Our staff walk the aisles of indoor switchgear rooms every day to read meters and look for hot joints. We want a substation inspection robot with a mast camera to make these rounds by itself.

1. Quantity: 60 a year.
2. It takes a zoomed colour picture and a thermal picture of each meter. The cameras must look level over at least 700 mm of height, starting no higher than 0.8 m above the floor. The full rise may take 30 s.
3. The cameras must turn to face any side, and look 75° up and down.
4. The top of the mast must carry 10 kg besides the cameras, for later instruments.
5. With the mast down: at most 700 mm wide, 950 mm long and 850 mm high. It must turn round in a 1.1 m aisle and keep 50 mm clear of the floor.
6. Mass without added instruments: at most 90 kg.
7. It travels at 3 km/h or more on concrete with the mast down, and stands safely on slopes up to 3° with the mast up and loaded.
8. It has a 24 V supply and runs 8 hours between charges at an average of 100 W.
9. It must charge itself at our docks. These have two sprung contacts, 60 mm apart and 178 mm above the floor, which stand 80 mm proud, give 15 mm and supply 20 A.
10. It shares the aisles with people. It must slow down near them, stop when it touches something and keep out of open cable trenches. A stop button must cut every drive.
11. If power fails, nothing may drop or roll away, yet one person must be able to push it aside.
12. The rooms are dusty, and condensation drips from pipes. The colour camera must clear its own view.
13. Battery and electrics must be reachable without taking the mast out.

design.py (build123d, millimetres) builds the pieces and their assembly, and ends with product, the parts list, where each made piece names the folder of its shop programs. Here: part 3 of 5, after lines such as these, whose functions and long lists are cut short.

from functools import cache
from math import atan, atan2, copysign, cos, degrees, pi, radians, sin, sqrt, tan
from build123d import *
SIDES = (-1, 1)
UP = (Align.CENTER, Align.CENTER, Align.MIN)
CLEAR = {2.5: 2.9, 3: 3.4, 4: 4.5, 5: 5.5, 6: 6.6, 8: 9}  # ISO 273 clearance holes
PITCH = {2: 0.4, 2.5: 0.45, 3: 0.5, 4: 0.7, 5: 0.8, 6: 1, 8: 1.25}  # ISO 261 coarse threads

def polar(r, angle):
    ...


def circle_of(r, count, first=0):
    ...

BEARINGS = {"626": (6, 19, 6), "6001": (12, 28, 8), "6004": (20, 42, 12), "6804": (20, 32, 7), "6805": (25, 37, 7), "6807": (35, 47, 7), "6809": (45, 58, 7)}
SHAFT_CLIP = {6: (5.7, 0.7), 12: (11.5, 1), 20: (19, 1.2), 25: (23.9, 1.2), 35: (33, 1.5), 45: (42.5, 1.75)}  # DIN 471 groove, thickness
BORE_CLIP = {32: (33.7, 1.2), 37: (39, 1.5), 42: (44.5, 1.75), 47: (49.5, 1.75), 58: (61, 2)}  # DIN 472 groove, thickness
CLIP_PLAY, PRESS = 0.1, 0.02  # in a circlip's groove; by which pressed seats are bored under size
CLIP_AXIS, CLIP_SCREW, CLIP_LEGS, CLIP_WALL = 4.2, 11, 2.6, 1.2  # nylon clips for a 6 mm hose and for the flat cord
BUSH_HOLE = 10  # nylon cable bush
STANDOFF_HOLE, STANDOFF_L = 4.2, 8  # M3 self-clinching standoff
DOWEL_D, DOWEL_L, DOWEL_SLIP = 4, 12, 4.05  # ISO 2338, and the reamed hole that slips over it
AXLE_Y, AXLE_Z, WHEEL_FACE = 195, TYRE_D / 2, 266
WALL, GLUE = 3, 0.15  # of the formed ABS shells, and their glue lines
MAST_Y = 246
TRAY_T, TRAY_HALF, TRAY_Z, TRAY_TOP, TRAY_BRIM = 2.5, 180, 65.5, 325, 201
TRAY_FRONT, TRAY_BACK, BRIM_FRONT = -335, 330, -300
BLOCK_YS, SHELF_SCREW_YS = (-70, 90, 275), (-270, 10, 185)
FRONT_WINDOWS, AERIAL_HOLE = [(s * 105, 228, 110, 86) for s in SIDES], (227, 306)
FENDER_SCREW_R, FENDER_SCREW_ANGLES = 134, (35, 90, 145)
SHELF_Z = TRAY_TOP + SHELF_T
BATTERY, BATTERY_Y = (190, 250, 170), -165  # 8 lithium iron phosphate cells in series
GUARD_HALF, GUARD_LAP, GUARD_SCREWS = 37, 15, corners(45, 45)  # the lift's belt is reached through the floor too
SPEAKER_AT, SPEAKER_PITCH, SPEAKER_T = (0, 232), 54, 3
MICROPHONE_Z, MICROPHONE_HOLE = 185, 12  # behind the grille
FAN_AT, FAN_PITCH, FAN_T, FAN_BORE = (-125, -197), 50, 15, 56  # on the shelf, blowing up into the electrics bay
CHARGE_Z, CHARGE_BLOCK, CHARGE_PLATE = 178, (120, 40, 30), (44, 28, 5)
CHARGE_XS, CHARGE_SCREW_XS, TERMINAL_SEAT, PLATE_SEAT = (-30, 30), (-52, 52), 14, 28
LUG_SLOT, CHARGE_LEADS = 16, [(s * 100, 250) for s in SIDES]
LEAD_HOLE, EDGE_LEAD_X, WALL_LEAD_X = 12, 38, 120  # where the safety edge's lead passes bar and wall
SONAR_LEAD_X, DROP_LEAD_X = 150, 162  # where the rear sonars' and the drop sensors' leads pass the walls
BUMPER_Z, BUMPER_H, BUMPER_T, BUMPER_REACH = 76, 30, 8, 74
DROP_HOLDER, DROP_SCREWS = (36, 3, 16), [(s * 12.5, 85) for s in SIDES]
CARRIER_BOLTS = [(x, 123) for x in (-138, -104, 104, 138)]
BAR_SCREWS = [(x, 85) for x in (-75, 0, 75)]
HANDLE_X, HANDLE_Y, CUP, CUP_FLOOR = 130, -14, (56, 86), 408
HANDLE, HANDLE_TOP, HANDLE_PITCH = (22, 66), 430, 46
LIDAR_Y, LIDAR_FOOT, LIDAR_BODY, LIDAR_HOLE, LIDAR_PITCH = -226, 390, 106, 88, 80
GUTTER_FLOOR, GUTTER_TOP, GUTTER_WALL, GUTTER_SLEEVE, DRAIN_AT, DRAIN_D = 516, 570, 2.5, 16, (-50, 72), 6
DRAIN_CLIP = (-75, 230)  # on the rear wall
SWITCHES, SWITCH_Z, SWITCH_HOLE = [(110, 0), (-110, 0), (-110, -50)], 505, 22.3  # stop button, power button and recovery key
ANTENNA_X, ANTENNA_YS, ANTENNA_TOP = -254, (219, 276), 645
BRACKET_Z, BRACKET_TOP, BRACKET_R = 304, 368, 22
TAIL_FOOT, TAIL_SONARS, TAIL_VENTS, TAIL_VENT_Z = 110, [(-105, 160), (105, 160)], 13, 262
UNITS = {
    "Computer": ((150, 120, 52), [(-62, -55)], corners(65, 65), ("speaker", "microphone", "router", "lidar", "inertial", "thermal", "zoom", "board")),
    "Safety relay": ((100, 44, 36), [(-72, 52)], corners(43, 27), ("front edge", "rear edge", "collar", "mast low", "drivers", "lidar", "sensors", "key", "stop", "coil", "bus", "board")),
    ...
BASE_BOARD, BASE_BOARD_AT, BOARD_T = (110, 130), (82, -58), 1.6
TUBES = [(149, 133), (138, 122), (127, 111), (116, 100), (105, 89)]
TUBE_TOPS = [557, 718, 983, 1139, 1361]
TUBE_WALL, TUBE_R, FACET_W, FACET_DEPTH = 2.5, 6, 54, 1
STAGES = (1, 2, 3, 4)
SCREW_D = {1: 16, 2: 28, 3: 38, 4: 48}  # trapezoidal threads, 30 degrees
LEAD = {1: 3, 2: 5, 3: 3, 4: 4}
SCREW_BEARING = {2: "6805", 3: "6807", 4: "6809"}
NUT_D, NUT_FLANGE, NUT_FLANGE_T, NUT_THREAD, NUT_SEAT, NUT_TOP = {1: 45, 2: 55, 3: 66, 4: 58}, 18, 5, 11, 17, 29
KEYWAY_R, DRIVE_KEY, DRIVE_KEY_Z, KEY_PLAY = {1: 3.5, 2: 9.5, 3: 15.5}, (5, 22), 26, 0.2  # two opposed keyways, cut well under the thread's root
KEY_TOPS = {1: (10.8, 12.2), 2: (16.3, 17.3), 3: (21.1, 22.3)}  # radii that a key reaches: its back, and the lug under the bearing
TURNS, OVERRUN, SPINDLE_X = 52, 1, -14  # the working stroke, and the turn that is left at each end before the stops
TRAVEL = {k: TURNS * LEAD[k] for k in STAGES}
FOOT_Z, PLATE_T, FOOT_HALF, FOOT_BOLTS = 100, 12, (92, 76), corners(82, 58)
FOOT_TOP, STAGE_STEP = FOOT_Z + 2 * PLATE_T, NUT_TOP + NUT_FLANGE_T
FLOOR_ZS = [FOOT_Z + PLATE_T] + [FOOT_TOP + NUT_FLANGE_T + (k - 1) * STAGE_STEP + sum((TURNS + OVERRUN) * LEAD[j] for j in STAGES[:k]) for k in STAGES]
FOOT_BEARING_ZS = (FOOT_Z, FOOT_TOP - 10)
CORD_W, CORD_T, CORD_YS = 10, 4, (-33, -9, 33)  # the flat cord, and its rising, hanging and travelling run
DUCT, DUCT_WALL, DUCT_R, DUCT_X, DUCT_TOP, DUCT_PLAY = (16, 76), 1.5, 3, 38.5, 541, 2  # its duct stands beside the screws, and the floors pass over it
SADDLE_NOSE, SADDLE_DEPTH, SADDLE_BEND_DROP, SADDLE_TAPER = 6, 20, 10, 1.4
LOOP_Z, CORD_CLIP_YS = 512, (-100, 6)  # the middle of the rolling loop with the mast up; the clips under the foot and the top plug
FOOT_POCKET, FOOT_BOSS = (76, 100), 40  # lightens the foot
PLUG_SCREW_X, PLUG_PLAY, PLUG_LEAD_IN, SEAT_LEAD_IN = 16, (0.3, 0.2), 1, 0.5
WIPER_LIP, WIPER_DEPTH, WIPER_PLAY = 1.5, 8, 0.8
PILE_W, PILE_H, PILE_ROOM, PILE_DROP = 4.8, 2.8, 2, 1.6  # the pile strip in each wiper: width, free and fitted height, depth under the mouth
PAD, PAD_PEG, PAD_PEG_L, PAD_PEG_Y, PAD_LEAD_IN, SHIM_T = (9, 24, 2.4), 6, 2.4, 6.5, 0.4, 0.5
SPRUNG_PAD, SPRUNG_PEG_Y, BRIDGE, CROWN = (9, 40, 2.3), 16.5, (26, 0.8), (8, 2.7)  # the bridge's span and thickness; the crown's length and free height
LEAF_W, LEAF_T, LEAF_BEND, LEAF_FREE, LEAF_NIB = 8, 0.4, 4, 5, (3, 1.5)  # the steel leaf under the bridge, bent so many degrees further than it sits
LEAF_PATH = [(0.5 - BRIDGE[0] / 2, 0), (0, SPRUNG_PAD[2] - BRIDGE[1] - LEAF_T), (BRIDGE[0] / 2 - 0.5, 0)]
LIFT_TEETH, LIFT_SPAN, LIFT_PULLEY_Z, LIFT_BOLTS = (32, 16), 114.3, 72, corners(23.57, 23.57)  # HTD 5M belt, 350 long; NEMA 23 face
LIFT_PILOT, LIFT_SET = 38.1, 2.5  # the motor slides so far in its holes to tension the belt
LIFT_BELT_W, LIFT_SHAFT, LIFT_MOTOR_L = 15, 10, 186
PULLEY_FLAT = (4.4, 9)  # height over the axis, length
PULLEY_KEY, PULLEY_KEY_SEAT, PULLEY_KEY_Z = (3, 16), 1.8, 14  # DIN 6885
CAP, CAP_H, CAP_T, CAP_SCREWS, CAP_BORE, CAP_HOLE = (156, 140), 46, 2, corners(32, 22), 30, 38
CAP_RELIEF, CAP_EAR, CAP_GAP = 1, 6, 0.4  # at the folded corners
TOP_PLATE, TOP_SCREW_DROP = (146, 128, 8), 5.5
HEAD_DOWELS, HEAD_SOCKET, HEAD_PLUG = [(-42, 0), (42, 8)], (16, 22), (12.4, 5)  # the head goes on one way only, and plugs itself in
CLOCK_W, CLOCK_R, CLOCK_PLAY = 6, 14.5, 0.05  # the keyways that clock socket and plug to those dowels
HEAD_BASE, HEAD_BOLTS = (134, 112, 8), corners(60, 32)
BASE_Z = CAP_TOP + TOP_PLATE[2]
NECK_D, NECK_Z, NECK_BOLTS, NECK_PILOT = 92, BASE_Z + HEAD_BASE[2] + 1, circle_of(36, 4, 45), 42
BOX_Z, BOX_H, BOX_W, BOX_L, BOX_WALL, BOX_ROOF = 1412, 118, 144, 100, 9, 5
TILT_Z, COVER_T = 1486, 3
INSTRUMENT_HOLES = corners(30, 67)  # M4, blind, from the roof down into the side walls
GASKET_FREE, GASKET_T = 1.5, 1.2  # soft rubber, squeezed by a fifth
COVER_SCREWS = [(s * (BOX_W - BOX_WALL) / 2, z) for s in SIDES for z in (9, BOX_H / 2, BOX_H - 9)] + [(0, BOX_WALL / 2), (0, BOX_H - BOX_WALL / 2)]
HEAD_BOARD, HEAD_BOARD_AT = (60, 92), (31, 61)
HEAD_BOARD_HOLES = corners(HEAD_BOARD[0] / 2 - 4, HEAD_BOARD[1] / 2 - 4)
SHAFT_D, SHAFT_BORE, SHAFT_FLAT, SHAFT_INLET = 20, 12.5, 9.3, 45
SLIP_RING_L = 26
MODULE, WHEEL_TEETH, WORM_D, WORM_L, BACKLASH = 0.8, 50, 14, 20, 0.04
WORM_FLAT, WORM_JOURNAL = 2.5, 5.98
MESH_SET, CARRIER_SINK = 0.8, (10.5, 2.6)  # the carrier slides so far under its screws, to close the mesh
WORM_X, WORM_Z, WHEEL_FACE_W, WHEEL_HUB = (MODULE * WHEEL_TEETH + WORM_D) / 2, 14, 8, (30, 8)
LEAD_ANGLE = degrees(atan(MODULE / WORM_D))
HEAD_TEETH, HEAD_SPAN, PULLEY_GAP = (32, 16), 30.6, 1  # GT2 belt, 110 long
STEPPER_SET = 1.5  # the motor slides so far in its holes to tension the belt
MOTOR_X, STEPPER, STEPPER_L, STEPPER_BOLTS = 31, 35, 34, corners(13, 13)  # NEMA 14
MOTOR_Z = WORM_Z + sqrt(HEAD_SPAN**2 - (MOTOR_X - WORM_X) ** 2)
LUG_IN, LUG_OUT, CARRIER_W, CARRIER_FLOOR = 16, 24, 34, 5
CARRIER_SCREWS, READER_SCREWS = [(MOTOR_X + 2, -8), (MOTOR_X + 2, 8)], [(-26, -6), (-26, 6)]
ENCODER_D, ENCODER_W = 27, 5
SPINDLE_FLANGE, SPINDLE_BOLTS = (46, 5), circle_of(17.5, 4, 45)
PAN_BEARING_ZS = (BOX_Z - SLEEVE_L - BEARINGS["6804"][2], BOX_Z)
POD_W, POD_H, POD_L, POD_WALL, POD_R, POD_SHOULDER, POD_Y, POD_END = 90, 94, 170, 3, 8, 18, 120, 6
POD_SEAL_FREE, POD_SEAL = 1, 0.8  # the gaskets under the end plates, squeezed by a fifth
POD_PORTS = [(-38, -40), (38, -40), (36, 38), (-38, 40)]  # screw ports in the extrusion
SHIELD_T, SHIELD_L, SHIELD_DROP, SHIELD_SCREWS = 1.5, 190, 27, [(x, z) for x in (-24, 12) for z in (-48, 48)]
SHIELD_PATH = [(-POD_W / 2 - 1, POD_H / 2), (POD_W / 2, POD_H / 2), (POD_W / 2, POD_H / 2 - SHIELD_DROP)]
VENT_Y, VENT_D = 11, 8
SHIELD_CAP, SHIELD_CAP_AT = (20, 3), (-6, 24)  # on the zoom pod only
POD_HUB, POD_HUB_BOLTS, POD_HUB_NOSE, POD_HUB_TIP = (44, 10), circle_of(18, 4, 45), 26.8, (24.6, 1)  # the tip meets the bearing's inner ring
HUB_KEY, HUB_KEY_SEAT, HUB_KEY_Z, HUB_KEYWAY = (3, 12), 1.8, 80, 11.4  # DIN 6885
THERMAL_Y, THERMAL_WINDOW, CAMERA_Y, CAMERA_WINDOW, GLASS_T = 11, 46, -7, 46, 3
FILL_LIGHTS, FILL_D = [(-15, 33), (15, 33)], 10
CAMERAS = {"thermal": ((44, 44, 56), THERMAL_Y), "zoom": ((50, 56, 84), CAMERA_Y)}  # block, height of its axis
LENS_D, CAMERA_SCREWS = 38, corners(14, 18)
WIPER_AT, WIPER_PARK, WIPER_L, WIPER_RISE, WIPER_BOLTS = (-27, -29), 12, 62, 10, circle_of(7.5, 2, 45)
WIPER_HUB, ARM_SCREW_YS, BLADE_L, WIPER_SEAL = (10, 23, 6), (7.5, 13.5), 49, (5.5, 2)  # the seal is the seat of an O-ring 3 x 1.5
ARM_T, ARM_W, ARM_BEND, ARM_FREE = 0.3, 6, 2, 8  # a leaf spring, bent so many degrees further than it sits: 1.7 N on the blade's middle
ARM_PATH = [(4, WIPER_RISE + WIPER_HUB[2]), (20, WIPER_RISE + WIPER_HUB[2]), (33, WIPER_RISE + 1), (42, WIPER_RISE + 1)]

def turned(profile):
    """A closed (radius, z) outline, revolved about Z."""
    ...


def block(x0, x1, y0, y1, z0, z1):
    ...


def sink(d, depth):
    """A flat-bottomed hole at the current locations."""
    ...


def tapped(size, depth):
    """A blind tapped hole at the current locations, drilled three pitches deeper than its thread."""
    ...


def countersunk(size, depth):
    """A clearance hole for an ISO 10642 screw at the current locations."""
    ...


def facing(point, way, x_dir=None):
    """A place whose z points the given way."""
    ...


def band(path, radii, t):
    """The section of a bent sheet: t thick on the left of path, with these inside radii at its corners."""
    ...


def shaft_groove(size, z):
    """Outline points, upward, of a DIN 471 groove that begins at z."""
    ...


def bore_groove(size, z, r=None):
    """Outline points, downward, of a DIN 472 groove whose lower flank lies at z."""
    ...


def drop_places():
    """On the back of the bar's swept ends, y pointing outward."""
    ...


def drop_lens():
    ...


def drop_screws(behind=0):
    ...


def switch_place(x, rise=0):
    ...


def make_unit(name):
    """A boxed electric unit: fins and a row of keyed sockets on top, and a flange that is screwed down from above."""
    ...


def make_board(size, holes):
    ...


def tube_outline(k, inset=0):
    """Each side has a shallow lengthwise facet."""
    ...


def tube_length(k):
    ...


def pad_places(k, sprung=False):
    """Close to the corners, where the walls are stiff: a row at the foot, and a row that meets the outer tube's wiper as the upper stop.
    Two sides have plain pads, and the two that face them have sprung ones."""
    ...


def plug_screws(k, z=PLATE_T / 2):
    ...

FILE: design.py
def make_wiper(k):
    """Sits in the mouth of tube k, to whose lot it is sized, and carries the pile strip that wipes the next one."""
    with BuildPart() as wiper:
        extrude(tube_outline(k), amount=WIPER_LIP, dir=(0, 0, 1))
        extrude(tube_outline(k, TUBE_WALL + 0.1), amount=WIPER_DEPTH, dir=(0, 0, -1))
        extrude(tube_outline(k + 1, -WIPER_PLAY), amount=20, both=True, mode=Mode.SUBTRACT)
        extrude(Plane.XY.offset(0.1 - PILE_DROP) * tube_outline(k + 1, -PILE_ROOM), amount=PILE_W + 0.2, dir=(0, 0, -1), mode=Mode.SUBTRACT)
    return wiper.part


def make_pile_strip(k):
    """Drawn free: the next tube lays its pile over by 0.8, and still by 0.3 where the extrusions leave the widest gap. The mast breathes through the cord's duct."""
    with BuildPart() as strip:
        extrude(tube_outline(k + 1, -PILE_ROOM), amount=PILE_W, dir=(0, 0, -1))
        extrude(tube_outline(k + 1, PILE_H - PILE_ROOM), amount=PILE_W, dir=(0, 0, -1), mode=Mode.SUBTRACT)
    return strip.part


def make_shim(size, peg_y):
    """Cut from 0.1 to 1.0 stock in steps of 0.1, and drawn in the middle grade. The extrusions leave 2.5 to 3.5 a side: each pair of tubes is gauged,
    and its pads are shimmed to stand it on the screws' centre with 0.3 left over the sprung pads' ends."""
    with BuildPart() as shim:
        with BuildSketch():
            RectangleRounded(size[0], max(size[1], 2 * peg_y + size[0]), 1)
            with Locations(*[(0, s * peg_y) for s in SIDES]):
                Circle(PAD_PEG / 2 + 0.15, mode=Mode.SUBTRACT)
        extrude(amount=SHIM_T)
    return shim.part


def pad_blank(size, peg_y):
    """Its two hollow pegs press into the tube's wall, and the outer tube then keeps it there."""
    pegs = [(0, s * peg_y, -PAD_PEG_L) for s in SIDES]
    with BuildPart() as pad:
        with BuildSketch():
            RectangleRounded(*size[:2], 1)
        extrude(amount=size[2])
        chamfer(pad.edges().group_by(Axis.Z)[-1], PAD_LEAD_IN)
        with Locations(*pegs):
            Cylinder(PAD_PEG / 2 + 0.045, PAD_PEG_L, align=UP)
        chamfer(pad.edges().group_by(Axis.Z)[0], 0.4)
        with Locations(*[facing(at, (0, 0, -1)) for at in pegs]):
            sink(3, 2)
    return pad.part


def make_pad():
    return pad_blank(PAD, PAD_PEG_Y)


def forked(width, length, play=0):
    """A strip with a notch in each end, for the nibs that keep the leaf under the bridge."""
    with BuildSketch() as strip:
        Rectangle(width, length)
        with Locations(*[(0, s * length / 2) for s in SIDES]):
            Rectangle(LEAF_NIB[0] + play, 2 * LEAF_NIB[1], mode=Mode.SUBTRACT)
    return strip.sketch


def bridge_hollow():
    with BuildPart() as hollow:
        extrude(forked(SPRUNG_PAD[0], BRIDGE[0]), amount=SPRUNG_PAD[2] - BRIDGE[1])
    return hollow.part


def make_pad_spring():
    """Pressed in by 0.65 it gives 16 N at 480 MPa; with the stage rocked on to the pad's ends, 24 N at 700 MPa."""
    with BuildPart() as leaf:
        extrude(Plane.YZ * band(LEAF_PATH, [LEAF_BEND], LEAF_T), amount=LEAF_W / 2, both=True)
        with Locations(*[(0, y) for y, _ in LEAF_PATH[::2]]):
            Box(LEAF_NIB[0] + 0.4, 2 * LEAF_NIB[1], 2 * SPRUNG_PAD[2], mode=Mode.SUBTRACT)
    return leaf.part


def make_sprung_pad():
    """Drawn free. A steel leaf presses its crown on to the outer tube, so that the stage rests on the plain pads opposite without play.
    The bridge only follows: it sits 0.1 from its moulded shape, at 6 MPa. Under a knock its two ends bear."""
    (long, high), top = CROWN, SPRUNG_PAD[2]
    with BuildPart() as pad:
        add(pad_blank(SPRUNG_PAD, SPRUNG_PEG_Y))
        add(bridge_hollow(), mode=Mode.SUBTRACT)
        with BuildSketch(Plane.YZ):
            Polygon((-long / 2 - 3, top), (long / 2 + 3, top), (long / 2, high), (-long / 2, high), align=None)
        extrude(amount=SPRUNG_PAD[0] / 2 - 1, both=True)
    return pad.part


def plug(k, z, nose=-1, end=None):
    """What fills the end of tube k (as far as x = end), with its four tapped holes, and a lead-in at its upper face or (nose 0) its lower."""
    w, d = (size - 2 * (TUBE_WALL + FACET_DEPTH + play) for size, play in zip(TUBES[k], PLUG_PLAY))
    with BuildPart() as filler:
        with BuildSketch():
            with Locations((-w / 2, 0)):
                RectangleRounded(w / 2 + (end or w / 2), d, 4, align=(Align.MIN, Align.CENTER))
        extrude(amount=PLATE_T)
        chamfer(filler.edges().group_by(Axis.Z)[nose], PLUG_LEAD_IN)
        with Locations(*[at * Pos(0, 0, -TUBE_WALL - PLUG_PLAY[1]) for at in plug_screws(k, z)]):
            tapped(4, 7)
    return filler.part


def lead_in(d):
    """The chamfer at the mouth of a bearing's seat, at the current locations."""
    Cone(d / 2, d / 2 + SEAT_LEAD_IN, SEAT_LEAD_IN, align=(Align.CENTER, Align.CENTER, Align.MAX), mode=Mode.SUBTRACT)


def nut_screws(k):
    return circle_of(NUT_D[k] / 2 + NUT_FLANGE / 4, 4, 45)


def duct_outline(grow=0):
    with BuildSketch() as outline:
        RectangleRounded(DUCT[0] + 2 * grow, DUCT[1] + 2 * grow, DUCT_R + grow)
    return outline.sketch


def make_cord_duct():
    """Shuts the cord's rolling loop off from the lead screws."""
    with BuildPart() as duct:
        extrude(duct_outline(), amount=DUCT_TOP - FOOT_Z)
        extrude(duct_outline(-DUCT_WALL), amount=DUCT_TOP - FOOT_Z, mode=Mode.SUBTRACT)
    return duct.part


def make_cord_saddle():
    """Lies in the duct's mouth, which is z = 0, and leads the floors over it. The cord is bonded into its arched groove, and lifts out with it."""
    (rising, hanging, travelling), side = CORD_YS, CORD_W / 2 + 0.3
    middle, r = (rising + hanging) / 2, (hanging - rising) / 2
    with BuildPart() as saddle:
        loft([duct_outline(), duct_outline(-SADDLE_TAPER).moved(Pos(0, 0, SADDLE_NOSE))])
        extrude(duct_outline(-DUCT_WALL - 0.15), amount=-SADDLE_DEPTH)
        with BuildSketch(Plane.YZ.offset(-side)):
            with Locations((middle, -SADDLE_BEND_DROP - SADDLE_DEPTH / 2)):
                SlotCenterToCenter(SADDLE_DEPTH, 2 * r + CORD_T + 0.6, rotation=90)
                SlotCenterToCenter(SADDLE_DEPTH, 2 * r - CORD_T - 0.6, rotation=90, mode=Mode.SUBTRACT)
        extrude(amount=DUCT[0], mode=Mode.SUBTRACT)
        with BuildSketch():  # the travelling run's way
            RectangleRounded(2 * side, travelling + CORD_T / 2 + 0.3, 1, align=(Align.CENTER, Align.MIN))
        extrude(amount=SADDLE_DEPTH, both=True, mode=Mode.SUBTRACT)
    return saddle.part


def clip_place(top):
    """The cord's clip, under the foot or under the top plug."""
    return Pos(DUCT_X, CORD_CLIP_YS[top]) * Rot(180, 0, 180 * top)


def make_floor(k):
    with BuildPart() as floor:
        if k < 4:
            add(plug(k, PLATE_T / 2))
            extrude(duct_outline(DUCT_PLAY).moved(Pos(DUCT_X, 0)), amount=PLATE_T, mode=Mode.SUBTRACT)
        else:  # the narrowest floor ends short of the duct
            add(plug(k, PLATE_T / 2, end=DUCT_X - DUCT[0] / 2 - DUCT_PLAY))
        with Locations((SPINDLE_X, 0)):
            Hole(NUT_D[k] / 2 + 0.05)
            with Locations(*nut_screws(k)):
                Hole(1.5)
    return floor.part


def make_top_plug():
    with BuildPart() as top:
        add(plug(4, PLATE_T - TOP_SCREW_DROP, nose=0))
        Hole(CAP_BORE / 2)
        with Locations(*CAP_SCREWS):
            Hole(2.5)
        with Locations(clip_place(True) * Pos(CLIP_SCREW, 0)):
            sink(4, PLATE_T)
    return top.part


def make_mast_foot():
    w, d = FOOT_HALF
    bore, width = BEARINGS["6001"][1:]
    with BuildPart() as foot:
        with BuildSketch() as plan:
            Polygon((-w, d), (-w, -d), (SPINDLE_X - GUARD_HALF, -LIFT_SPAN - GUARD_HALF), (SPINDLE_X + GUARD_HALF, -LIFT_SPAN - GUARD_HALF), (w, -d), (w, d), align=None)
            fillet(plan.vertices(), 10)
        extrude(amount=PLATE_T)
        with Locations((0, 0, PLATE_T)):
            add(plug(0, PLATE_T / 2))
        with Locations(*FOOT_BOLTS):
            Hole(4)
        with BuildSketch(Plane.XY.offset(PLATE_T)):
            with Locations((SPINDLE_X, 0)):
                RectangleRounded(*FOOT_POCKET, 20)
                Circle(FOOT_BOSS / 2, mode=Mode.SUBTRACT)
        extrude(amount=PLATE_T, mode=Mode.SUBTRACT)
        extrude(duct_outline(GLUE).moved(Pos(DUCT_X, 0)), amount=2 * PLATE_T, mode=Mode.SUBTRACT)
        with Locations(clip_place(False) * Pos(CLIP_SCREW, 0)):
            sink(4, PLATE_T)
        with Locations((SPINDLE_X, 0, 2 * PLATE_T)):
            Hole(bore / 2 - 2)
            sink(bore - PRESS, FOOT_TOP - FOOT_BEARING_ZS[1])
            lead_in(bore - PRESS)
        with Locations(facing((SPINDLE_X, 0, 0), (0, 0, -1))):
            sink(bore - PRESS, width)
            lead_in(bore - PRESS)
        with Locations((SPINDLE_X, -LIFT_SPAN)):
            Hole((LIFT_PILOT + LIFT_SET) / 2)
            with Locations(*LIFT_BOLTS):
                Hole((4 + LIFT_SET) / 2)
    return foot.part


def root_radius(k):
    return (SCREW_D[k] - LEAD[k]) / 2 - 0.25


def screw_span(k):
    """Where the thread of screw k begins and ends, over the floor that carries it."""
    collar = FOOT_TOP - FLOOR_ZS[0] - 0.4 if k == 1 else NUT_SEAT + 9
    rest = FLOOR_ZS[k] - TRAVEL[k] - FLOOR_ZS[k - 1]
    return collar, collar + 1.6 * LEAD[k], rest + TRAVEL[k] + (DRIVE_KEY_Z + DRIVE_KEY[1] / 2 + 1.5 if k < 4 else NUT_THREAD + 5)


def screw_profile(k):
    r, relief, (collar, start, top) = SCREW_D[k] / 2, root_radius(k) - 0.1, screw_span(k)
    thread = [(r, collar), (relief, collar), (relief, start), (r, start), (r, top - 1.5), (r - 1.5, top)]
    if k == 1:
        low, high, end = (z - FLOOR_ZS[0] for z in (FOOT_BEARING_ZS[0], FOOT_BEARING_ZS[1] + BEARINGS["6001"][2], LIFT_PULLEY_Z))
        return [(0, end), (LIFT_SHAFT / 2 - 0.5, end), (LIFT_SHAFT / 2, end + 0.5), (LIFT_SHAFT / 2, low - 3), (6, low - 3), *shaft_groove(12, low - SHAFT_CLIP[12][1] - CLIP_PLAY), (6, high), (r, high), *thread, (0, top)]
    journal, _, width = BEARINGS[SCREW_BEARING[k]]
    bore, end = SCREW_D[k - 1] / 2 + 0.5, NUT_THREAD + 0.5
    return [(bore, end), (journal / 2 - 0.4, end), (journal / 2, end + 0.4), *shaft_groove(journal, NUT_SEAT - SHAFT_CLIP[journal][1] - CLIP_PLAY), (journal / 2, NUT_SEAT + width), (r, NUT_SEAT + width), *thread, (bore, top)]


def keyway_start(k):
    return FLOOR_ZS[k] - TRAVEL[k] - FLOOR_ZS[k - 1] - OVERRUN * LEAD[k] + DRIVE_KEY_Z - DRIVE_KEY[1] / 2 - 1


def pulley_key_seat(z):
    """In a shaft whose pulley begins at z, toward -x."""
    with BuildPart() as seat:
        with BuildSketch(Plane.YZ.offset(PULLEY_KEY_SEAT - LIFT_SHAFT / 2)):
            with Locations((0, z + PULLEY_KEY_Z)):
                SlotOverall(*PULLEY_KEY[::-1], rotation=90)
        extrude(amount=-PULLEY_KEY[0])
    return seat.part

def make_lead_screw(k):
    """Phosphated, its keyways deburred; threads and keyways run in a lithium grease that holds molybdenum disulphide.
    With the mast down and the top plate off, a lance greases all four through the top plug's bore."""
    with BuildPart() as screw:
        add(turned(screw_profile(k)))
        if k < 4:  # the next screw's keys slide in these keyways
            for s in SIDES:
                with BuildSketch(Plane.YZ.offset(s * KEYWAY_R[k])):
                    with Locations((0, keyway_start(k) + 200)):
                        SlotOverall(400, DRIVE_KEY[0] + 0.15, rotation=90)
                extrude(amount=s * 10, mode=Mode.SUBTRACT)
        if k == 1:  # the pulley's key, and the flat for its set screw
            add(pulley_key_seat(LIFT_PULLEY_Z - FLOOR_ZS[0]), mode=Mode.SUBTRACT)
            add(block(PULLEY_FLAT[0], 6, -5, 5, LIFT_PULLEY_Z - FLOOR_ZS[0], LIFT_PULLEY_Z - FLOOR_ZS[0] + PULLEY_FLAT[1]), mode=Mode.SUBTRACT)
        else:  # its own two keys are pressed through the wall
            with BuildSketch(Plane.YZ):
                with Locations((0, DRIVE_KEY_Z)):
                    SlotOverall(DRIVE_KEY[1] - PRESS, DRIVE_KEY[0] - PRESS, rotation=90)
            extrude(amount=SCREW_D[k], both=True, mode=Mode.SUBTRACT)
    return screw.part


def make_drive_key(k):
    """Slides in screw k and turns the next; it lies on z = 0, along x. The keyway's floor keeps it from going in, and the bearing over its lug from coming out."""
    back, lug = (r - KEYWAY_R[k] - KEY_PLAY for r in KEY_TOPS[k])
    with BuildPart() as key:
        with BuildSketch():
            SlotOverall(*DRIVE_KEY[::-1])
        extrude(amount=lug)
        for x0, x1 in ((-DRIVE_KEY[1], NUT_SEAT + 0.5 - DRIVE_KEY_Z), (0, DRIVE_KEY[1])):  # clear of the circlip, and of the thread
            add(block(x0, x1, -DRIVE_KEY[0], DRIVE_KEY[0], back, lug), mode=Mode.SUBTRACT)
    return key.part


def nut_profile(k):
    r, body, flange = SCREW_D[k] / 2, NUT_D[k] / 2, (NUT_D[k] + NUT_FLANGE) / 2
    outside = [(r, -NUT_FLANGE_T), (flange, -NUT_FLANGE_T), (flange, 0), (body, 0)]
    if k == 4:
        return [*outside, (body, NUT_THREAD - 0.5), (body - 0.5, NUT_THREAD), (r, NUT_THREAD)]
    _, seat, width = BEARINGS[SCREW_BEARING[k + 1]]
    return [*outside, (body, NUT_TOP - 2), (body - 2, NUT_TOP), (seat / 2 + 0.5, NUT_TOP), (seat / 2, NUT_TOP - 0.5), *bore_groove(seat, NUT_SEAT + width),
            (seat / 2, NUT_SEAT), (seat / 2 - 1.8, NUT_SEAT), (seat / 2 - 1.8, NUT_THREAD), (r, NUT_THREAD)]


def make_stage_nut(k):
    """The nut that lifts stage k; its upper half is the seat of the next screw's bearing."""
    with BuildPart() as nut:
        add(turned(nut_profile(k)))
        with Locations(*[facing((x, y, -NUT_FLANGE_T), (0, 0, -1)) for x, y in nut_screws(k)]):
            countersunk(3, NUT_FLANGE_T)
    return nut.part


def make_lift_motor():
    """Planetary gearbox, motor, brake and encoder; the face lies on z = 0."""
    with BuildPart() as motor:
        with BuildSketch():
            RectangleRounded(57, 57, 4)
        extrude(amount=14)
        add(turned([(0, -1.6), (LIFT_PILOT / 2, -1.6), (LIFT_PILOT / 2, 0), (26, 0), (26, 52), (28, 52), (28, LIFT_MOTOR_L - 44), (25, LIFT_MOTOR_L - 44), (25, LIFT_MOTOR_L - 16),
                    (20, LIFT_MOTOR_L - 16), (20, LIFT_MOTOR_L), (0, LIFT_MOTOR_L)]))
        with Locations((0, 0, 12)):
            sink(LIFT_SHAFT + 0.06, 14)
        with Locations(*[facing((x, y, 0), (0, 0, -1)) for x, y in LIFT_BOLTS]):
            sink(4, 10)
    return motor.part


def d_shaft(d, z0, z1, flat_from, flat_to):
    with BuildPart() as shaft:
        with Locations((0, 0, z0)):
            Cylinder(d / 2, z1 - z0, align=UP)
        add(block(d / 2 - 0.5, d, -d, d, flat_from, flat_to), mode=Mode.SUBTRACT)
    return shaft.part


def make_lift_shaft():
    end = LIFT_PULLEY_Z - FLOOR_ZS[0]
    with BuildPart() as shaft:
        add(d_shaft(LIFT_SHAFT, end, 11.9, end, end + PULLEY_FLAT[1]))
        add(pulley_key_seat(end), mode=Mode.SUBTRACT)
    return shaft.part


def make_limit_switch():
    return turned([(0, -TUBE_WALL), (4, -TUBE_WALL), (4, 0), (6, 0), (6, 4), (4, 4), (4, 20), (0, 20)])


def make_cap():
    """A folded box, open below; z = 0 is its top."""
    (w, d), t = CAP, CAP_T
    with BuildPart() as cap:
        extrude(Plane.XZ * band([(w / 2, -CAP_H), (w / 2, 0), (-w / 2, 0), (-w / 2, -CAP_H)], [t, t], t), amount=d / 2 - 2 * t - CAP_RELIEF, both=True)
        extrude(Plane.YZ * band([(d / 2, -CAP_H), (d / 2, 0), (-d / 2, 0), (-d / 2, -CAP_H)], [t, t], t), amount=w / 2 - 2 * t - CAP_RELIEF, both=True)
        for s in SIDES:  # ears that close the corners
            add(block(-w / 2, w / 2, s * (d - t) / 2 - t / 2, s * (d - t) / 2 + t / 2, -CAP_H, -CAP_EAR))
            add(block(s * (w - t) / 2 - t / 2, s * (w - t) / 2 + t / 2, t + CAP_GAP - d / 2, d / 2 - t - CAP_GAP, -CAP_H, -CAP_EAR))
        sink(CAP_HOLE, t)
        with Locations(*CAP_SCREWS):
            sink(CLEAR[5], t)
    return cap.part


def clock_key(play=0):
    """A keyway toward +x, or with play the lug that lies in it."""
    with BuildSketch() as key:
        SlotCenterPoint((CLOCK_R / 2, 0), (CLOCK_R - CLOCK_W / 2, 0), CLOCK_W - 2 * play)
    return key.sketch


def make_top_plate():
    with BuildPart() as plate:
        with BuildSketch():
            RectangleRounded(*TOP_PLATE[:2], 8)
            Circle(HEAD_SOCKET[0] / 2 + 0.05, mode=Mode.SUBTRACT)
            add(clock_key(), mode=Mode.SUBTRACT)
            with Locations(*HEAD_BOLTS):
                Circle(3, mode=Mode.SUBTRACT)
            with Locations(*HEAD_DOWELS):
                Circle((DOWEL_D - PRESS) / 2, mode=Mode.SUBTRACT)
        extrude(amount=TOP_PLATE[2])
        with Locations(*[(x, y, TOP_PLATE[2]) for x, y in CAP_SCREWS]):
            countersunk(5, TOP_PLATE[2])
    return plate.part


def make_head_socket():
    """Bonded in the top plate, whose underside is z = 0, with its lug in the keyway; its insert floats, and finds the plug."""
    (d, long), top, r = HEAD_SOCKET, TOP_PLATE[2] - 0.2, HEAD_PLUG[0] / 2 + 0.1
    with BuildPart() as socket:
        add(turned([(0, -long), (d / 2, -long), (d / 2, -2), (d / 2 + 2, -2), (d / 2 + 2, 0), (d / 2, 0), (d / 2, top), (0, top)]))
        extrude(clock_key(CLOCK_PLAY), amount=top - 1)
        add(turned([(0, top), (r + 0.8, top), (r, top - 0.8), (r, top - HEAD_PLUG[1]), (0, top - HEAD_PLUG[1])]), mode=Mode.SUBTRACT)
    return socket.part


def make_head_plug():
    """Bonded in the pan spindle's bore once the head's base is on, with its lug in the base's keyway; z = 0 is the base's underside."""
    r, out = HEAD_PLUG[0] / 2, HEAD_PLUG[1]
    with BuildPart() as head_plug:
        add(turned([(0, -out), (r - 0.6, -out), (r, 0.6 - out), (r, 1), (r + 2, 1), (r + 2, 3), (r, 3), (r, 15), (0, 15)]))
        extrude(Plane.XY.offset(1) * clock_key(CLOCK_PLAY), amount=2)
    return head_plug.part


def make_head_base():
    with BuildPart() as base:
        with BuildSketch():
            RectangleRounded(*HEAD_BASE[:2], 14)
            Circle(SHAFT_D / 2 + 0.03, mode=Mode.SUBTRACT)
            add(clock_key(), mode=Mode.SUBTRACT)
            with Locations(*HEAD_BOLTS):
                Circle(CLEAR[6] / 2, mode=Mode.SUBTRACT)
            with Locations(*HEAD_DOWELS):
                Circle(DOWEL_SLIP / 2, mode=Mode.SUBTRACT)
        extrude(amount=HEAD_BASE[2])
        with Locations(*[facing((x, y, 0), (0, 0, -1)) for x, y in SPINDLE_BOLTS]):
            countersunk(4, HEAD_BASE[2])
    return base.part


def spindle_profile():
    """z = 0 is the top of the head's base."""
    z0, r, (flange, thick) = BASE_Z + HEAD_BASE[2], SHAFT_D / 2, SPINDLE_FLANGE
    low, clip, top = PAN_BEARING_ZS[0] - z0, PAN_BEARING_ZS[1] + BEARINGS["6804"][2] - z0, BOX_Z + BOX_WALL + WORM_Z + WHEEL_FACE_W / 2 + WHEEL_HUB[1] - z0
    return [(SHAFT_BORE / 2, -5), (r - 0.5, -5), (r, -4.5), (r, 0), (flange / 2, 0), (flange / 2, thick), (r + 1.8, thick), (r + 1.8, low), (r, low), *shaft_groove(SHAFT_D, clip),
            (r, top - 0.6), (r - 0.6, top), (SHAFT_BORE / 2, top)]


def make_pan_spindle():
    top = spindle_profile()[-1][1]
    with BuildPart() as spindle:
        add(turned(spindle_profile()))
        with Locations(*SPINDLE_BOLTS):
            Hole(2)
        add(block(-SHAFT_D, -SHAFT_FLAT, -9, 9, top - WHEEL_HUB[1], top), mode=Mode.SUBTRACT)
    return spindle.part


def neck_profile():
    """z = 0 is the underside of the head's housing."""
    seat, width = BEARINGS["6804"][1:]
    foot, r, low, clip = NECK_Z - BOX_Z, NECK_D / 2, PAN_BEARING_ZS[0] - BOX_Z, BORE_CLIP[seat][1] + CLIP_PLAY
    room, roof, bore = SPINDLE_FLANGE[0] / 2 + 1, foot + SPINDLE_FLANGE[1], (seat - PRESS) / 2
    return [(room, foot), (r - 1, foot), (r, foot + 1), (r, 0), (NECK_PILOT / 2 - 0.03, 0), (NECK_PILOT / 2 - 0.03, BOX_WALL - 0.5), (NECK_PILOT / 2 - 0.5, BOX_WALL), (seat / 2 - 1.8, BOX_WALL),
            (seat / 2 - 1.8, width), (bore, width), *bore_groove(seat, low - clip, bore), (bore, roof + 0.5), (seat / 2 + 0.5, roof), (room, roof)]


def make_neck():
    with BuildPart() as neck:
        add(turned(neck_profile()))
        with Locations(*[facing((x, y, NECK_Z - BOX_Z), (0, 0, -1)) for x, y in NECK_BOLTS]):
            sink(CLEAR[5], BOX_Z - NECK_Z)
            sink(10, 10)
        with Locations(*CARRIER_SCREWS):  # for the key that sets the pan worm's mesh
            sink(5, BOX_Z - NECK_Z)
    return neck.part


def box_outline(inset=0):
    with BuildSketch() as outline:
        with Locations((0, BOX_H / 2)):
            RectangleRounded(BOX_W - 2 * inset, BOX_H - 2 * inset, 6 - inset)
    return outline.sketch


def box_section():
    with BuildSketch() as section:
        add(box_outline())
        with Locations((0, (BOX_H + BOX_WALL - BOX_ROOF) / 2)):
            RectangleRounded(BOX_W - 2 * BOX_WALL, BOX_H - BOX_WALL - BOX_ROOF, 3, mode=Mode.SUBTRACT)
        with Locations((0, BOX_H - BOX_ROOF)):  # rib for the covers' top screws
            RectangleRounded(BOX_WALL, 2 * (BOX_WALL - BOX_ROOF), 3)
    return section.sketch


def drive_places():
    """The pan and the tilt drive, from the middle of the housing's underside."""
    return Pos(0, 0, BOX_WALL), facing((0, BOX_WALL - BOX_W / 2, TILT_Z - BOX_Z), (0, 1, 0), (-1, 0, 0))


def cover_screws(s, out=0):
    return [facing((s * (BOX_L / 2 + out), y, z), (s, 0, 0)) for y, z in COVER_SCREWS]


def from_outside(points):
    return [facing((x, y, -BOX_WALL), (0, 0, -1)) for x, y in points]


def make_head_housing():
    seat, width = BEARINGS["6804"][1:]
    with BuildPart() as housing:
        extrude(Plane.YZ * box_section(), amount=BOX_L / 2, both=True)
        with Locations((0, 0, BOX_WALL)):
            sink(NECK_PILOT, BOX_WALL)
            with Locations(*NECK_BOLTS):
                sink(5, BOX_WALL)
        with Locations(*[facing((0, s * BOX_W / 2, TILT_Z - BOX_Z), (0, s, 0)) for s in SIDES]):
            sink(seat - PRESS, width)
            sink(seat - 3.6, BOX_WALL)
            lead_in(seat - PRESS)
        with Locations(*[drive * at for drive in drive_places() for at in from_outside(CARRIER_SCREWS)]):
            sink(4 + MESH_SET, BOX_WALL)
            sink(*CARRIER_SINK)
        with Locations(*[drive * at for drive in drive_places() for at in from_outside(READER_SCREWS)]):
            countersunk(3, BOX_WALL)
        with Locations(*[(x, y, BOX_H) for x, y in INSTRUMENT_HOLES]):
            tapped(4, 10)
        with Locations(*cover_screws(-1), *cover_screws(1)):
            tapped(3, 7)
    return housing.part


def make_cover_gasket():
    with BuildPart() as gasket:
        with BuildSketch():
            add(box_section())
            with Locations(*COVER_SCREWS):
                Circle(CLEAR[3] / 2, mode=Mode.SUBTRACT)
        extrude(amount=GASKET_FREE)
    return gasket.part


def make_head_cover(front):
    with BuildPart() as cover:
        with BuildSketch():
            add(box_outline())
            with Locations(*COVER_SCREWS):
                Circle(CLEAR[3] / 2, mode=Mode.SUBTRACT)
            if front:
                with Locations(*[(HEAD_BOARD_AT[0] + x, HEAD_BOARD_AT[1] + y) for x, y in HEAD_BOARD_HOLES]):
                    Circle(STANDOFF_HOLE / 2, mode=Mode.SUBTRACT)
        extrude(amount=COVER_T)
    return cover.part


def make_head_board():
    return make_board(HEAD_BOARD, HEAD_BOARD_HOLES)


def make_worm_carrier():
    seat, width = BEARINGS["626"][1:]
    top, low_top = MOTOR_Z + STEPPER / 2, WORM_Z + 12
    with BuildPart() as carrier:
        with BuildSketch(Plane.YZ.offset(MOTOR_X - CARRIER_W / 2)) as section:
            Polygon((-LUG_OUT, 0), (LUG_OUT, 0), (LUG_OUT, top), (LUG_IN, top), (LUG_IN, CARRIER_FLOOR), (-LUG_IN, CARRIER_FLOOR), (-LUG_IN, low_top), (-LUG_OUT, low_top), align=None)
            fillet(section.vertices().filter_by_position(Axis.Y, CARRIER_FLOOR - 1, CARRIER_FLOOR + 1), 5.5)
        extrude(amount=CARRIER_W)
        with Locations(*[facing((WORM_X, s * LUG_OUT, WORM_Z), (0, s, 0)) for s in SIDES]):
            sink(seat - PRESS / 2, width)
            sink(seat - 2.5, LUG_OUT - LUG_IN + 3)
            lead_in(seat - PRESS / 2)
        with Locations(facing((MOTOR_X, LUG_OUT, MOTOR_Z), (0, 1, 0), (1, 0, 0))):
            sink(22 + STEPPER_SET, LUG_OUT - LUG_IN)
            with Locations(*STEPPER_BOLTS):
                sink(3 + STEPPER_SET, LUG_OUT - LUG_IN)
        with Locations(*[(x, y, CARRIER_FLOOR + 3) for x, y in CARRIER_SCREWS]):
            sink(4, CARRIER_FLOOR + 3)
    return carrier.part


def worm_profile():
    """Its bearings are bonded on under a light preload, so that it has no end play; a circlip backs each."""
    tip, shoulder, clip, r = WORM_D / 2 + MODULE, LUG_OUT - BEARINGS["626"][2], SHAFT_CLIP[6][1] + CLIP_PLAY, WORM_JOURNAL / 2
    groove = lambda z: [(min(x, r), y) for x, y in shaft_groove(6, z)]
    return [(0, -LUG_OUT - 3), (r - 0.4, -LUG_OUT - 3), (r, -LUG_OUT - 2.6), *groove(-LUG_OUT - clip), (r, -shoulder), (4.5, -shoulder), (4.5, -WORM_L / 2), (tip, -WORM_L / 2), (tip, WORM_L / 2), (4.5, WORM_L / 2),
            (4.5, shoulder), (r, shoulder), *groove(LUG_OUT), (r, LUG_OUT + 13.6), (r - 0.4, LUG_OUT + 14), (0, LUG_OUT + 14)]


def make_worm():
    """One right-hand start; a tooth faces +x at z = 0."""
    lead, root, tip = pi * MODULE, WORM_D / 2 - 1.25 * MODULE, WORM_D / 2 + MODULE + 0.2
    half = lambda r: lead / 4 + (r - WORM_D / 2) * tan(radians(20))
    with BuildSketch(Plane.XZ) as gap:
        Polygon((root, -half(root)), (tip, -half(tip)), (tip, half(tip)), (root, half(root)), align=None)
    one_turn = Solid.sweep(gap.sketch.face(), Wire([Edge.make_helix(lead, lead, WORM_D / 2)]), is_frenet=True)
    with BuildPart() as worm:
        add(turned(worm_profile()))
        for k in range(-5, 5):
            add(one_turn.moved(Pos(0, 0, (k - 0.5) * lead)), mode=Mode.SUBTRACT)
        add(block(WORM_FLAT, 4, -3, 3, LUG_OUT + 2, LUG_OUT + 14), mode=Mode.SUBTRACT)
    return worm.part


def wheel_profile():
    tip, low, high = MODULE * (WHEEL_TEETH / 2 + 1), WORM_Z - WHEEL_FACE_W / 2, WORM_Z + WHEEL_FACE_W / 2
    r, hub, top = SHAFT_D / 2 + 0.01, WHEEL_HUB[0] / 2, high + WHEEL_HUB[1]
    return [(r, low), (tip, low), (tip, high), (hub, high), (hub, top), (r + 0.5, top), (r, top - 0.5)]


def make_worm_wheel():
    """Involute teeth at the worm's lead angle; a gap faces +x in the middle plane."""
    # The teeth are hobbed straight through and get their throat by being run in with the worm
    pitch = MODULE * WHEEL_TEETH / 2
    base, twist = pitch * cos(radians(20)), degrees(WHEEL_FACE_W * tan(radians(LEAD_ANGLE)) / pitch)
    involute = lambda r: sqrt(r * r - base * base) / base - atan(sqrt(r * r - base * base) / base)
    half_gap = lambda r: degrees((pi * MODULE / 2 + BACKLASH) / (2 * pitch) + involute(r) - involute(pitch))
    radii = [pitch + MODULE * f for f in (-1.25, -0.3, 1)]
    with BuildSketch(Plane.XY.offset(WORM_Z - WHEEL_FACE_W / 2)) as teeth:
        Polygon(*[polar(r, k * 360 / WHEEL_TEETH - twist / 2 + s * half_gap(r)) for k in range(WHEEL_TEETH) for s in SIDES for r in radii[::s]], align=None)
    with BuildPart() as wheel:
        add(Solid.extrude_linear_with_rotation(teeth.sketch.face(), (0, 0, WORM_Z - WHEEL_FACE_W / 2), (0, 0, WHEEL_FACE_W), twist))
        with Locations((0, 0, WORM_Z + WHEEL_FACE_W / 2)):
            Cylinder(WHEEL_HUB[0] / 2, WHEEL_HUB[1], align=UP)
        add(turned([(0, 0), (wheel_profile()[0][0], 0), *wheel_profile()[:-3:-1], (0, wheel_profile()[-2][1])]), mode=Mode.SUBTRACT)
        with Locations(facing((-WHEEL_HUB[0] / 2, 0, WORM_Z + (WHEEL_FACE_W + WHEEL_HUB[1]) / 2), (-1, 0, 0))):
            sink(4, WHEEL_HUB[0] / 2)
    return wheel.part


def make_stepper():
    with BuildPart() as stepper:
        Box(STEPPER, STEPPER, STEPPER_L, align=(Align.CENTER, Align.CENTER, Align.MAX))
        chamfer(stepper.edges().filter_by(Axis.Z), 3)
        Cylinder(11, 2, align=UP)
        with Locations((0, 0, 2)):
            sink(5.06, 14)
        with Locations(*STEPPER_BOLTS):
            sink(3, 5)
    return stepper.part


def make_encoder_reader():
    with BuildPart() as reader:
        add(block(-31, -ENCODER_D / 2 - 0.5, -10, 10, 0, 9))
        with Locations(*[facing((x, y, 0), (0, 0, -1)) for x, y in READER_SCREWS]):
            sink(3, 6.5)
    return reader.part


def make_slip_ring():
    return turned([(0, -SLIP_RING_L), (6.2, -SLIP_RING_L), (6.2, 0), (9, 0), (9, 2), (2.53, 2), (2.53, -6), (4, -6), (4, -10), (0, -10)])


def make_slip_ring_rotor():
    return turned([(0, -9.97), (3.97, -9.97), (3.97, -6.03), (2.5, -6.03), (2.5, 2.1), (4, 2.1), (4, 7), (0, 7)])


def tilt_shaft_profile():
    r, end = SHAFT_D / 2, POD_Y - POD_W / 2 + POD_WALL + POD_HUB[1]
    return [(SHAFT_BORE / 2, -end), (r - 0.6, -end), (r, 0.6 - end), (r, end - 0.6), (r - 0.6, end), (SHAFT_BORE / 2, end)]


def tilt_flats():
    """Middle and length of the flats under the set screws of the worm wheel and the two pod hubs."""
    hub = POD_Y - POD_W / 2 + POD_WALL + POD_HUB[1] / 2
    return [(BOX_WALL - BOX_W / 2 + WORM_Z + (WHEEL_FACE_W + WHEEL_HUB[1]) / 2, 8), (-hub, 8), (hub, 8)]


def make_tilt_shaft():
    with BuildPart() as shaft:
        add(turned(tilt_shaft_profile()))
        for z, length in tilt_flats():
            add(block(-SHAFT_D, -SHAFT_FLAT, -9, 9, z - length / 2, z + length / 2), mode=Mode.SUBTRACT)
        with BuildSketch(Plane.YZ.offset(SHAFT_D / 2 - HUB_KEY_SEAT)):
            with Locations(*[(0, s * HUB_KEY_Z) for s in SIDES]):
                SlotOverall(*HUB_KEY[::-1], rotation=90)
        extrude(amount=HUB_KEY[0], mode=Mode.SUBTRACT)
        with Locations(facing((0, -SHAFT_D / 2, SHAFT_INLET), (0, -1, 0))):  # the pods' leads go in here
            sink(BUSH_HOLE, SHAFT_D / 2)
    return shaft.part


def pod_hub_profile():
    r, nose = SHAFT_D / 2 + 0.01, POD_Y - POD_W / 2 + POD_WALL - BOX_W / 2
    tip = [(r + 0.4, -nose), (POD_HUB_TIP[0] / 2, -nose), (POD_HUB_NOSE / 2, POD_HUB_TIP[1] - nose)]
    return [*tip, (POD_HUB_NOSE / 2, 0), (POD_HUB[0] / 2, 0), (POD_HUB[0] / 2, POD_HUB[1]), (r, POD_HUB[1]), (r, 0.4 - nose)]


def make_pod_hub():
    """Keyed, and locked by a set screw that is reached through the pod's back. The pod then slides off, and bares the screws of the tilt drive and its encoder."""
    with BuildPart() as hub:
        add(turned(pod_hub_profile()))
        add(block(0, HUB_KEYWAY, -HUB_KEY[0] / 2, HUB_KEY[0] / 2, -POD_HUB[1], POD_HUB[1]), mode=Mode.SUBTRACT)
        with Locations(*POD_HUB_BOLTS):
            Hole(1.5)
        with Locations(facing((-POD_HUB[0] / 2, 0, POD_HUB[1] / 2), (-1, 0, 0))):
            sink(5, POD_HUB[0] / 2)
    return hub.part


def pod_outline(inset=0, hand=1):
    with BuildSketch() as outline:
        Rectangle(POD_W - 2 * inset, POD_H - 2 * inset)
        shoulder, *others = outline.vertices().sort_by_distance((hand * POD_W, POD_H))
        fillet(shoulder, POD_SHOULDER - inset)
        fillet([outline.vertices().sort_by_distance(v)[0] for v in others], POD_R - inset)
    return outline.sketch


def pod_section():
    with BuildSketch() as section:
        add(pod_outline())
        add(pod_outline(POD_WALL), mode=Mode.SUBTRACT)
        with Locations(*POD_PORTS):
            Circle(4.6)
            Circle((4 - PITCH[4]) / 2, mode=Mode.SUBTRACT)
    return section.sketch


def pod_hub_place():
    return facing((POD_WALL - POD_W / 2, 0, 0), (1, 0, 0), (0, 0, 1))


def pod_holes():
    """Places on the pod's outside: hub screws, sled screws, shield screws."""
    hub = [pod_hub_place() * facing((x, y, -POD_WALL), (0, 0, -1)) for x, y in POD_HUB_BOLTS]
    sled = [facing((x, -POD_H / 2, z), (0, -1, 0)) for x, z in CAMERA_SCREWS]
    return hub, sled, [facing((x, POD_H / 2, z), (0, 1, 0)) for x, z in SHIELD_SCREWS]


def make_pod_shell():
    hub, sled, shield = pod_holes()
    with BuildPart() as shell:
        extrude(pod_section(), amount=POD_L / 2, both=True)
        with Locations(*[facing((x, y, s * POD_L / 2), (0, 0, s)) for x, y in POD_PORTS for s in SIDES]):
            sink(4, 12)
        with Locations(pod_hub_place()):
            sink(POD_HUB_NOSE + 0.2, POD_WALL)
        with Locations(*hub, *sled):
            countersunk(3, POD_WALL)
        with Locations(*shield):
            sink(3, POD_WALL)
        with Locations(facing((POD_W / 2, VENT_Y, 0), (1, 0, 0))):
            sink(VENT_D, POD_WALL)
    return shell.part


def make_pod_gasket():
    with BuildPart() as gasket:
        with BuildSketch():
            add(pod_section())
            with Locations(*POD_PORTS):
                Circle(CLEAR[4] / 2, mode=Mode.SUBTRACT)
        extrude(amount=POD_SEAL_FREE)
    return gasket.part


def make_sun_shield():
    with BuildPart() as shield:
        extrude(band(SHIELD_PATH, [POD_SHOULDER], SHIELD_T), amount=SHIELD_L / 2, both=True)
        with Locations(*[at * Pos(0, 0, SHIELD_T) for at in pod_holes()[2]]):
            sink(CLEAR[3], SHIELD_T)
    return shield.part


def make_pod_back():
    with BuildPart() as back:
        extrude(pod_outline(), amount=POD_END, dir=(0, 0, 1))
        with Locations(*POD_PORTS):
            Hole(CLEAR[4] / 2)
    return back.part


def make_pod_front(camera):
    """z points ahead. The zoom camera's plate is the mirror image, with two fill lights and the wiper's seat."""
    hand, y, window = (-1, CAMERA_Y, CAMERA_WINDOW) if camera else (1, THERMAL_Y, THERMAL_WINDOW)
    with BuildPart() as front:
        extrude(pod_outline(hand=hand), amount=POD_END, dir=(0, 0, 1))
        with Locations(*[(hand * u, v, POD_END) for u, v in POD_PORTS]):
            countersunk(4, POD_END)
        with Locations((0, y, POD_END)):
            sink(window + 0.2, GLASS_T)
            sink(window - 5, POD_END)
        if camera:
            with Locations(*FILL_LIGHTS):
                Hole(FILL_D / 2)
            with Locations(WIPER_AT):
                Hole(1.65)
                with Locations(*WIPER_BOLTS):
                    Hole(CLEAR[2.5] / 2)
            with Locations(facing((*WIPER_AT, 0), (0, 0, -1))):
                sink(*WIPER_SEAL)
    return front.part


def make_disc(d, t):
    with BuildPart() as disc:
        Cylinder(d / 2, t, align=UP)
    return disc.part


def make_vent():
    return turned([(0, -5), (VENT_D / 2 - 0.05, -5), (VENT_D / 2 - 0.05, 0), (6.5, 0), (6.5, 2), (5.5, 3), (0, 3)])


def make_shield_cap():
    r, high = SHIELD_CAP[0] / 2, SHIELD_CAP[1]
    return turned([(0, 0), (r, 0), (r, high / 2), (r - 1.5, high), (0, high)])


def sled_height(name):
    (_, high, _), y = CAMERAS[name]
    return y - high / 2 + POD_H / 2 - POD_WALL


def make_sled(name):
    with BuildPart() as sled:
        with BuildSketch():
            RectangleRounded(38, 46, 5)
            RectangleRounded(18, 26, 3, mode=Mode.SUBTRACT)
            with Locations(*CAMERA_SCREWS):
                Circle(CLEAR[3] / 2, mode=Mode.SUBTRACT)
        extrude(amount=sled_height(name))
    return sled.part


def make_camera(name):
    """Stands on z = 0 and looks along +y."""
    (w, high, length), _ = CAMERAS[name]
    reach = POD_L / 2 - 1
    with BuildPart() as camera:
        Box(w, length, high, align=UP)
        chamfer(camera.edges().filter_by(Axis.Y), 2)
        with Locations(facing((0, length / 2, high / 2), (0, 1, 0))):
            Cylinder(LENS_D / 2, reach - length / 2, align=UP)
        with Locations(*[facing((x, y, 0), (0, 0, -1)) for x, y in CAMERA_SCREWS]):
            sink(3, 6)
    return camera.part


def make_wiper_motor():
    with BuildPart() as motor:
        add(turned([(0, -40), (10, -40), (10, 0), (1.53, 0), (1.53, -8), (0, -8)]))
        with Locations(*WIPER_BOLTS):
            sink(2.5, 5)
    return motor.part


def make_wiper_hub():
    """z = 0 is the window's face."""
    w, long, high = WIPER_HUB
    with BuildPart() as hub:
        with BuildSketch(Plane.XY.offset(WIPER_RISE)):
            with Locations((0, (long - w) / 2)):
                RectangleRounded(w, long, 3)
            Circle(1.51, mode=Mode.SUBTRACT)
            with Locations(*[(0, y) for y in ARM_SCREW_YS]):
                Circle(2.5 / 2, mode=Mode.SUBTRACT)
        extrude(amount=high)
        with Locations(facing((w / 2, 0, WIPER_RISE + high / 2), (1, 0, 0))):
            sink(3, w / 2)
    return hub.part


def make_wiper_arm():
    with BuildPart() as arm:
        extrude(Plane.YZ * band(ARM_PATH, [ARM_BEND] * 2, ARM_T), amount=ARM_W / 2, both=True)
        with Locations(*[(0, y, ARM_PATH[0][1] + ARM_T) for y in ARM_SCREW_YS]):
            sink(CLEAR[2.5], ARM_T)
    return arm.part


def make_wiper_blade():
    """A rubber lip in a steel spine. The saddle at its middle rocks, so that the whole lip bears."""
    saddle = ARM_PATH[-1][1]
    with BuildPart() as blade:
        with BuildSketch(Plane.XZ.offset(-WIPER_L)):
            Polygon((-2, 7), (-2, 4), (-0.4, -0.1), (0.4, -0.1), (2, 4), (2, 7), align=None)
        extrude(amount=BLADE_L)
        with Locations((0, WIPER_L - BLADE_L / 2, 7)):
            Box(ARM_W, 8, saddle - 7, align=UP)
    return blade.part


def copies(name, count=1, first=1):
    return [f"{name}-{n}" for n in range(first, first + count)]


def one(*names):
    return [f"{name}-1" for name in names]


def share(number, **counts):
    """The copies that belong to the number-th of several like groups; counts gives how many of each piece a group has."""
    return [c for name, count in counts.items() for c in copies(name.replace("_", " "), count, number * count + 1)]


def world(place, point=(0, 0, 0)):
    return [round(v, 3) for v in (place * Pos(*point)).position]


def way(place, direction=(0, 0, 1)):
    return [round(b - a, 4) for a, b in zip(place.position, (place * Pos(*direction)).position)]


def tapped_holes(size, points, z0, z1):
    return [{"male": False, "d": size, "pitch": PITCH[size], "from": [x, y, z0], "to": [x, y, z1]} for x, y in points]


if __name__ == "__main__":
    DOWN = Rot(180, 0, 0)
    wheels = [facing((s * TRAY_HALF, y, AXLE_Z), (s, 0, 0), (0, -y, 0)) for y in (-AXLE_Y, AXLE_Y) for s in SIDES]
    ends = [Pos(0, TRAY_FRONT) * Rot(0, 0, 180), Pos(0, TRAY_BACK)]
    arches = [facing((s * TRAY_HALF, AXLE_Y, AXLE_Z), (s, 0, 0), (0, s, 0)) for s in SIDES]
    fender_feet = [at * Rot(0, 0, angle) for at in arches for angle in FENDER_SCREW_ANGLES]
    blocks = [Pos(0, y) * Rot(0, 0, turn) for turn in (180, 0) for y in BLOCK_YS]
    charger = facing((0, TRAY_BACK, CHARGE_Z), (0, 1, 0), (1, 0, 0))
    speaker = facing((SPEAKER_AT[0], TRAY_FRONT + TRAY_T, SPEAKER_AT[1]), (0, 1, 0), (1, 0, 0))
    fan, microphone = Pos(*FAN_AT, SHELF_Z), facing((0, TRAY_FRONT, MICROPHONE_Z), (0, -1, 0))
    drop_holders = [end * at for end in ends for at in drop_places()]
    drop_sensors, drop_seats = [at * drop_lens() for at in drop_holders], [at * seat for at in drop_holders for seat in drop_screws(DROP_HOLDER[1])]
    lugs = [charger * Pos(x, 0, TERMINAL_SEAT) * Rot(0, 0, -90) * DOWN for x in CHARGE_XS]
    switches = [switch_place(*at) for at in SWITCHES]
    lidar, stand, base_board = Pos(0, LIDAR_Y, LIDAR_FOOT), Pos(0, LIDAR_Y, SHELF_Z), Pos(*BASE_BOARD_AT, TRAY_TOP + STANDOFF_L)
    handles = [Pos(s * HANDLE_X, HANDLE_Y, CUP_FLOOR) for s in SIDES]
    handle_feet = [at * Pos(0, s * HANDLE_PITCH / 2) * DOWN for at in handles for s in SIDES]
    antennas = [Pos(ANTENNA_X, y, BRACKET_TOP) for y in ANTENNA_YS]
    rearward = lambda x, y, z: facing((x, y, z), (0, 1, 0))
    lead_holes = [ends[n] * rearward(WALL_LEAD_X, -TRAY_T, BAR_SCREWS[0][1]) for n in (0, 1)] + [rearward(s * SONAR_LEAD_X, TRAY_BACK - TRAY_T, TAIL_SONARS[0][1]) for s in SIDES]
    lead_holes += [facing((-TRAY_HALF, *AERIAL_HOLE), (1, 0, 0)), *[rearward(x, TRAY_BACK - TRAY_T, z) for x, z in CHARGE_LEADS]]
    lead_holes += [end * rearward(s * DROP_LEAD_X, -TRAY_T, BAR_SCREWS[0][1]) for end in ends for s in SIDES]
    floors = [Pos(0, MAST_Y, z) for z in FLOOR_ZS]
    mouths = [at * Pos(0, 0, tube_length(k)) for k, at in enumerate(floors)]
    plain_seats, sprung_seats = ([floors[k] * at for k in STAGES for at in pad_places(k, sprung)] for sprung in (False, True))
    shimmed = lambda seats: [at * Pos(0, 0, SHIM_T) for at in seats]
    mast_foot, top_plug, gutter = (Pos(0, MAST_Y, z) for z in (FOOT_Z, TUBE_TOPS[4] - PLATE_T, GUTTER_FLOOR))
    spindles = [at * Pos(SPINDLE_X, 0) for at in floors]
    lift_motor, lift_pulley = spindles[0] * Pos(0, -LIFT_SPAN), Pos(SPINDLE_X, MAST_Y, LIFT_PULLEY_Z)
    head, pan_base = Pos(0, MAST_Y, BOX_Z), Pos(0, MAST_Y, BASE_Z + HEAD_BASE[2])
    drives = [head * at for at in drive_places()]
    worms = [at * facing((WORM_X, 0, WORM_Z), (0, 1, 0), (-1, 0, 0)) for at in drives]
    steppers = [at * facing((MOTOR_X, LUG_IN, MOTOR_Z), (0, 1, 0), (-1, 0, 0)) for at in drives]
    belts = [at * facing((WORM_X, LUG_OUT + PULLEY_GAP + 6.25, WORM_Z), (0, 1, 0), (MOTOR_X - WORM_X, 0, MOTOR_Z - WORM_Z)) for at in drives]
    worm_bearings = [at * Pos(0, 0, z) for at in worms for z in (-LUG_OUT, LUG_OUT - BEARINGS["626"][2])]
    tilt = facing((0, MAST_Y, TILT_Z), (0, 1, 0), (-1, 0, 0))

    head_bearings = [Pos(0, MAST_Y, z) for z in PAN_BEARING_ZS] + [tilt * Pos(0, 0, z) for z in (-BOX_W / 2, BOX_W / 2 - BEARINGS["6804"][2])]
    covers = [head * Location(Plane.YZ.offset(x)) for x in (-BOX_L / 2 - GASKET_T - COVER_T, BOX_L / 2 + GASKET_T)]
    head_board = covers[0] * Pos(*HEAD_BOARD_AT, STANDOFF_L)
    pods = [facing((0, MAST_Y + s * POD_Y, TILT_Z), (s, 0, 0), (0, s, 0)) for s in SIDES]  # thermal, zoom
    pod_hubs = [pods[0] * pod_hub_place(), pods[1] * pod_hub_place() * Rot(0, 0, 180)]
    fronts = [facing((-POD_L / 2 - POD_SEAL, MAST_Y + s * POD_Y, TILT_Z), (-1, 0, 0), (0, -1, 0)) for s in SIDES]
    sleds = [Pos(0, MAST_Y + s * POD_Y, TILT_Z - POD_H / 2 + POD_WALL) * Rot(0, 0, 90) for s in SIDES]
    wiper = fronts[1] * Pos(*WIPER_AT, POD_END) * Rot(0, 0, WIPER_PARK)
    outward = lambda x, z: facing((x, 0, z), (x, 0, 0))
    keyed = lambda x, z: facing((x, 0, z), (1, 0, 0), (0, 0, 1))
    battery = Pos(0, BATTERY_Y, TRAY_Z)
    guard = Pos(SPINDLE_X, MAST_Y - LIFT_SPAN / 2, TRAY_Z)
    clips = [mast_foot * clip_place(False), top_plug * clip_place(True)]
    hose_clip = facing((DRAIN_CLIP[0], TRAY_BACK, DRAIN_CLIP[1]), (0, 1, 0), (1, 0, 0))
    key_places = lambda k: [spindles[k] * Rot(0, 0, turn) * keyed(KEYWAY_R[k] + KEY_PLAY, DRIVE_KEY_Z) for turn in (0, 180)]
    lift_pulleys = [lift_pulley, lift_pulley * Pos(0, -LIFT_SPAN)]
    unit = lambda name: [Pos(*at, SHELF_Z) * make_unit(name) for at in UNITS[name][1]]
    placed = lambda places, part: [at * part for at in places]

    # Screws that go into clinch nuts: the seats of their heads. Each nut sits behind its screw's grip.
    behind = lambda seats, grip: [at * Pos(0, 0, -grip) * DOWN for at in seats]
    bumper_seats = [at * rearward(x, TRAY_T, z) for at in ends for x, z in CARRIER_BOLTS]
    bar_seats = [at * rearward(x, BUMPER_REACH + BUMPER_T, z) for at in ends for x, z in BAR_SCREWS]
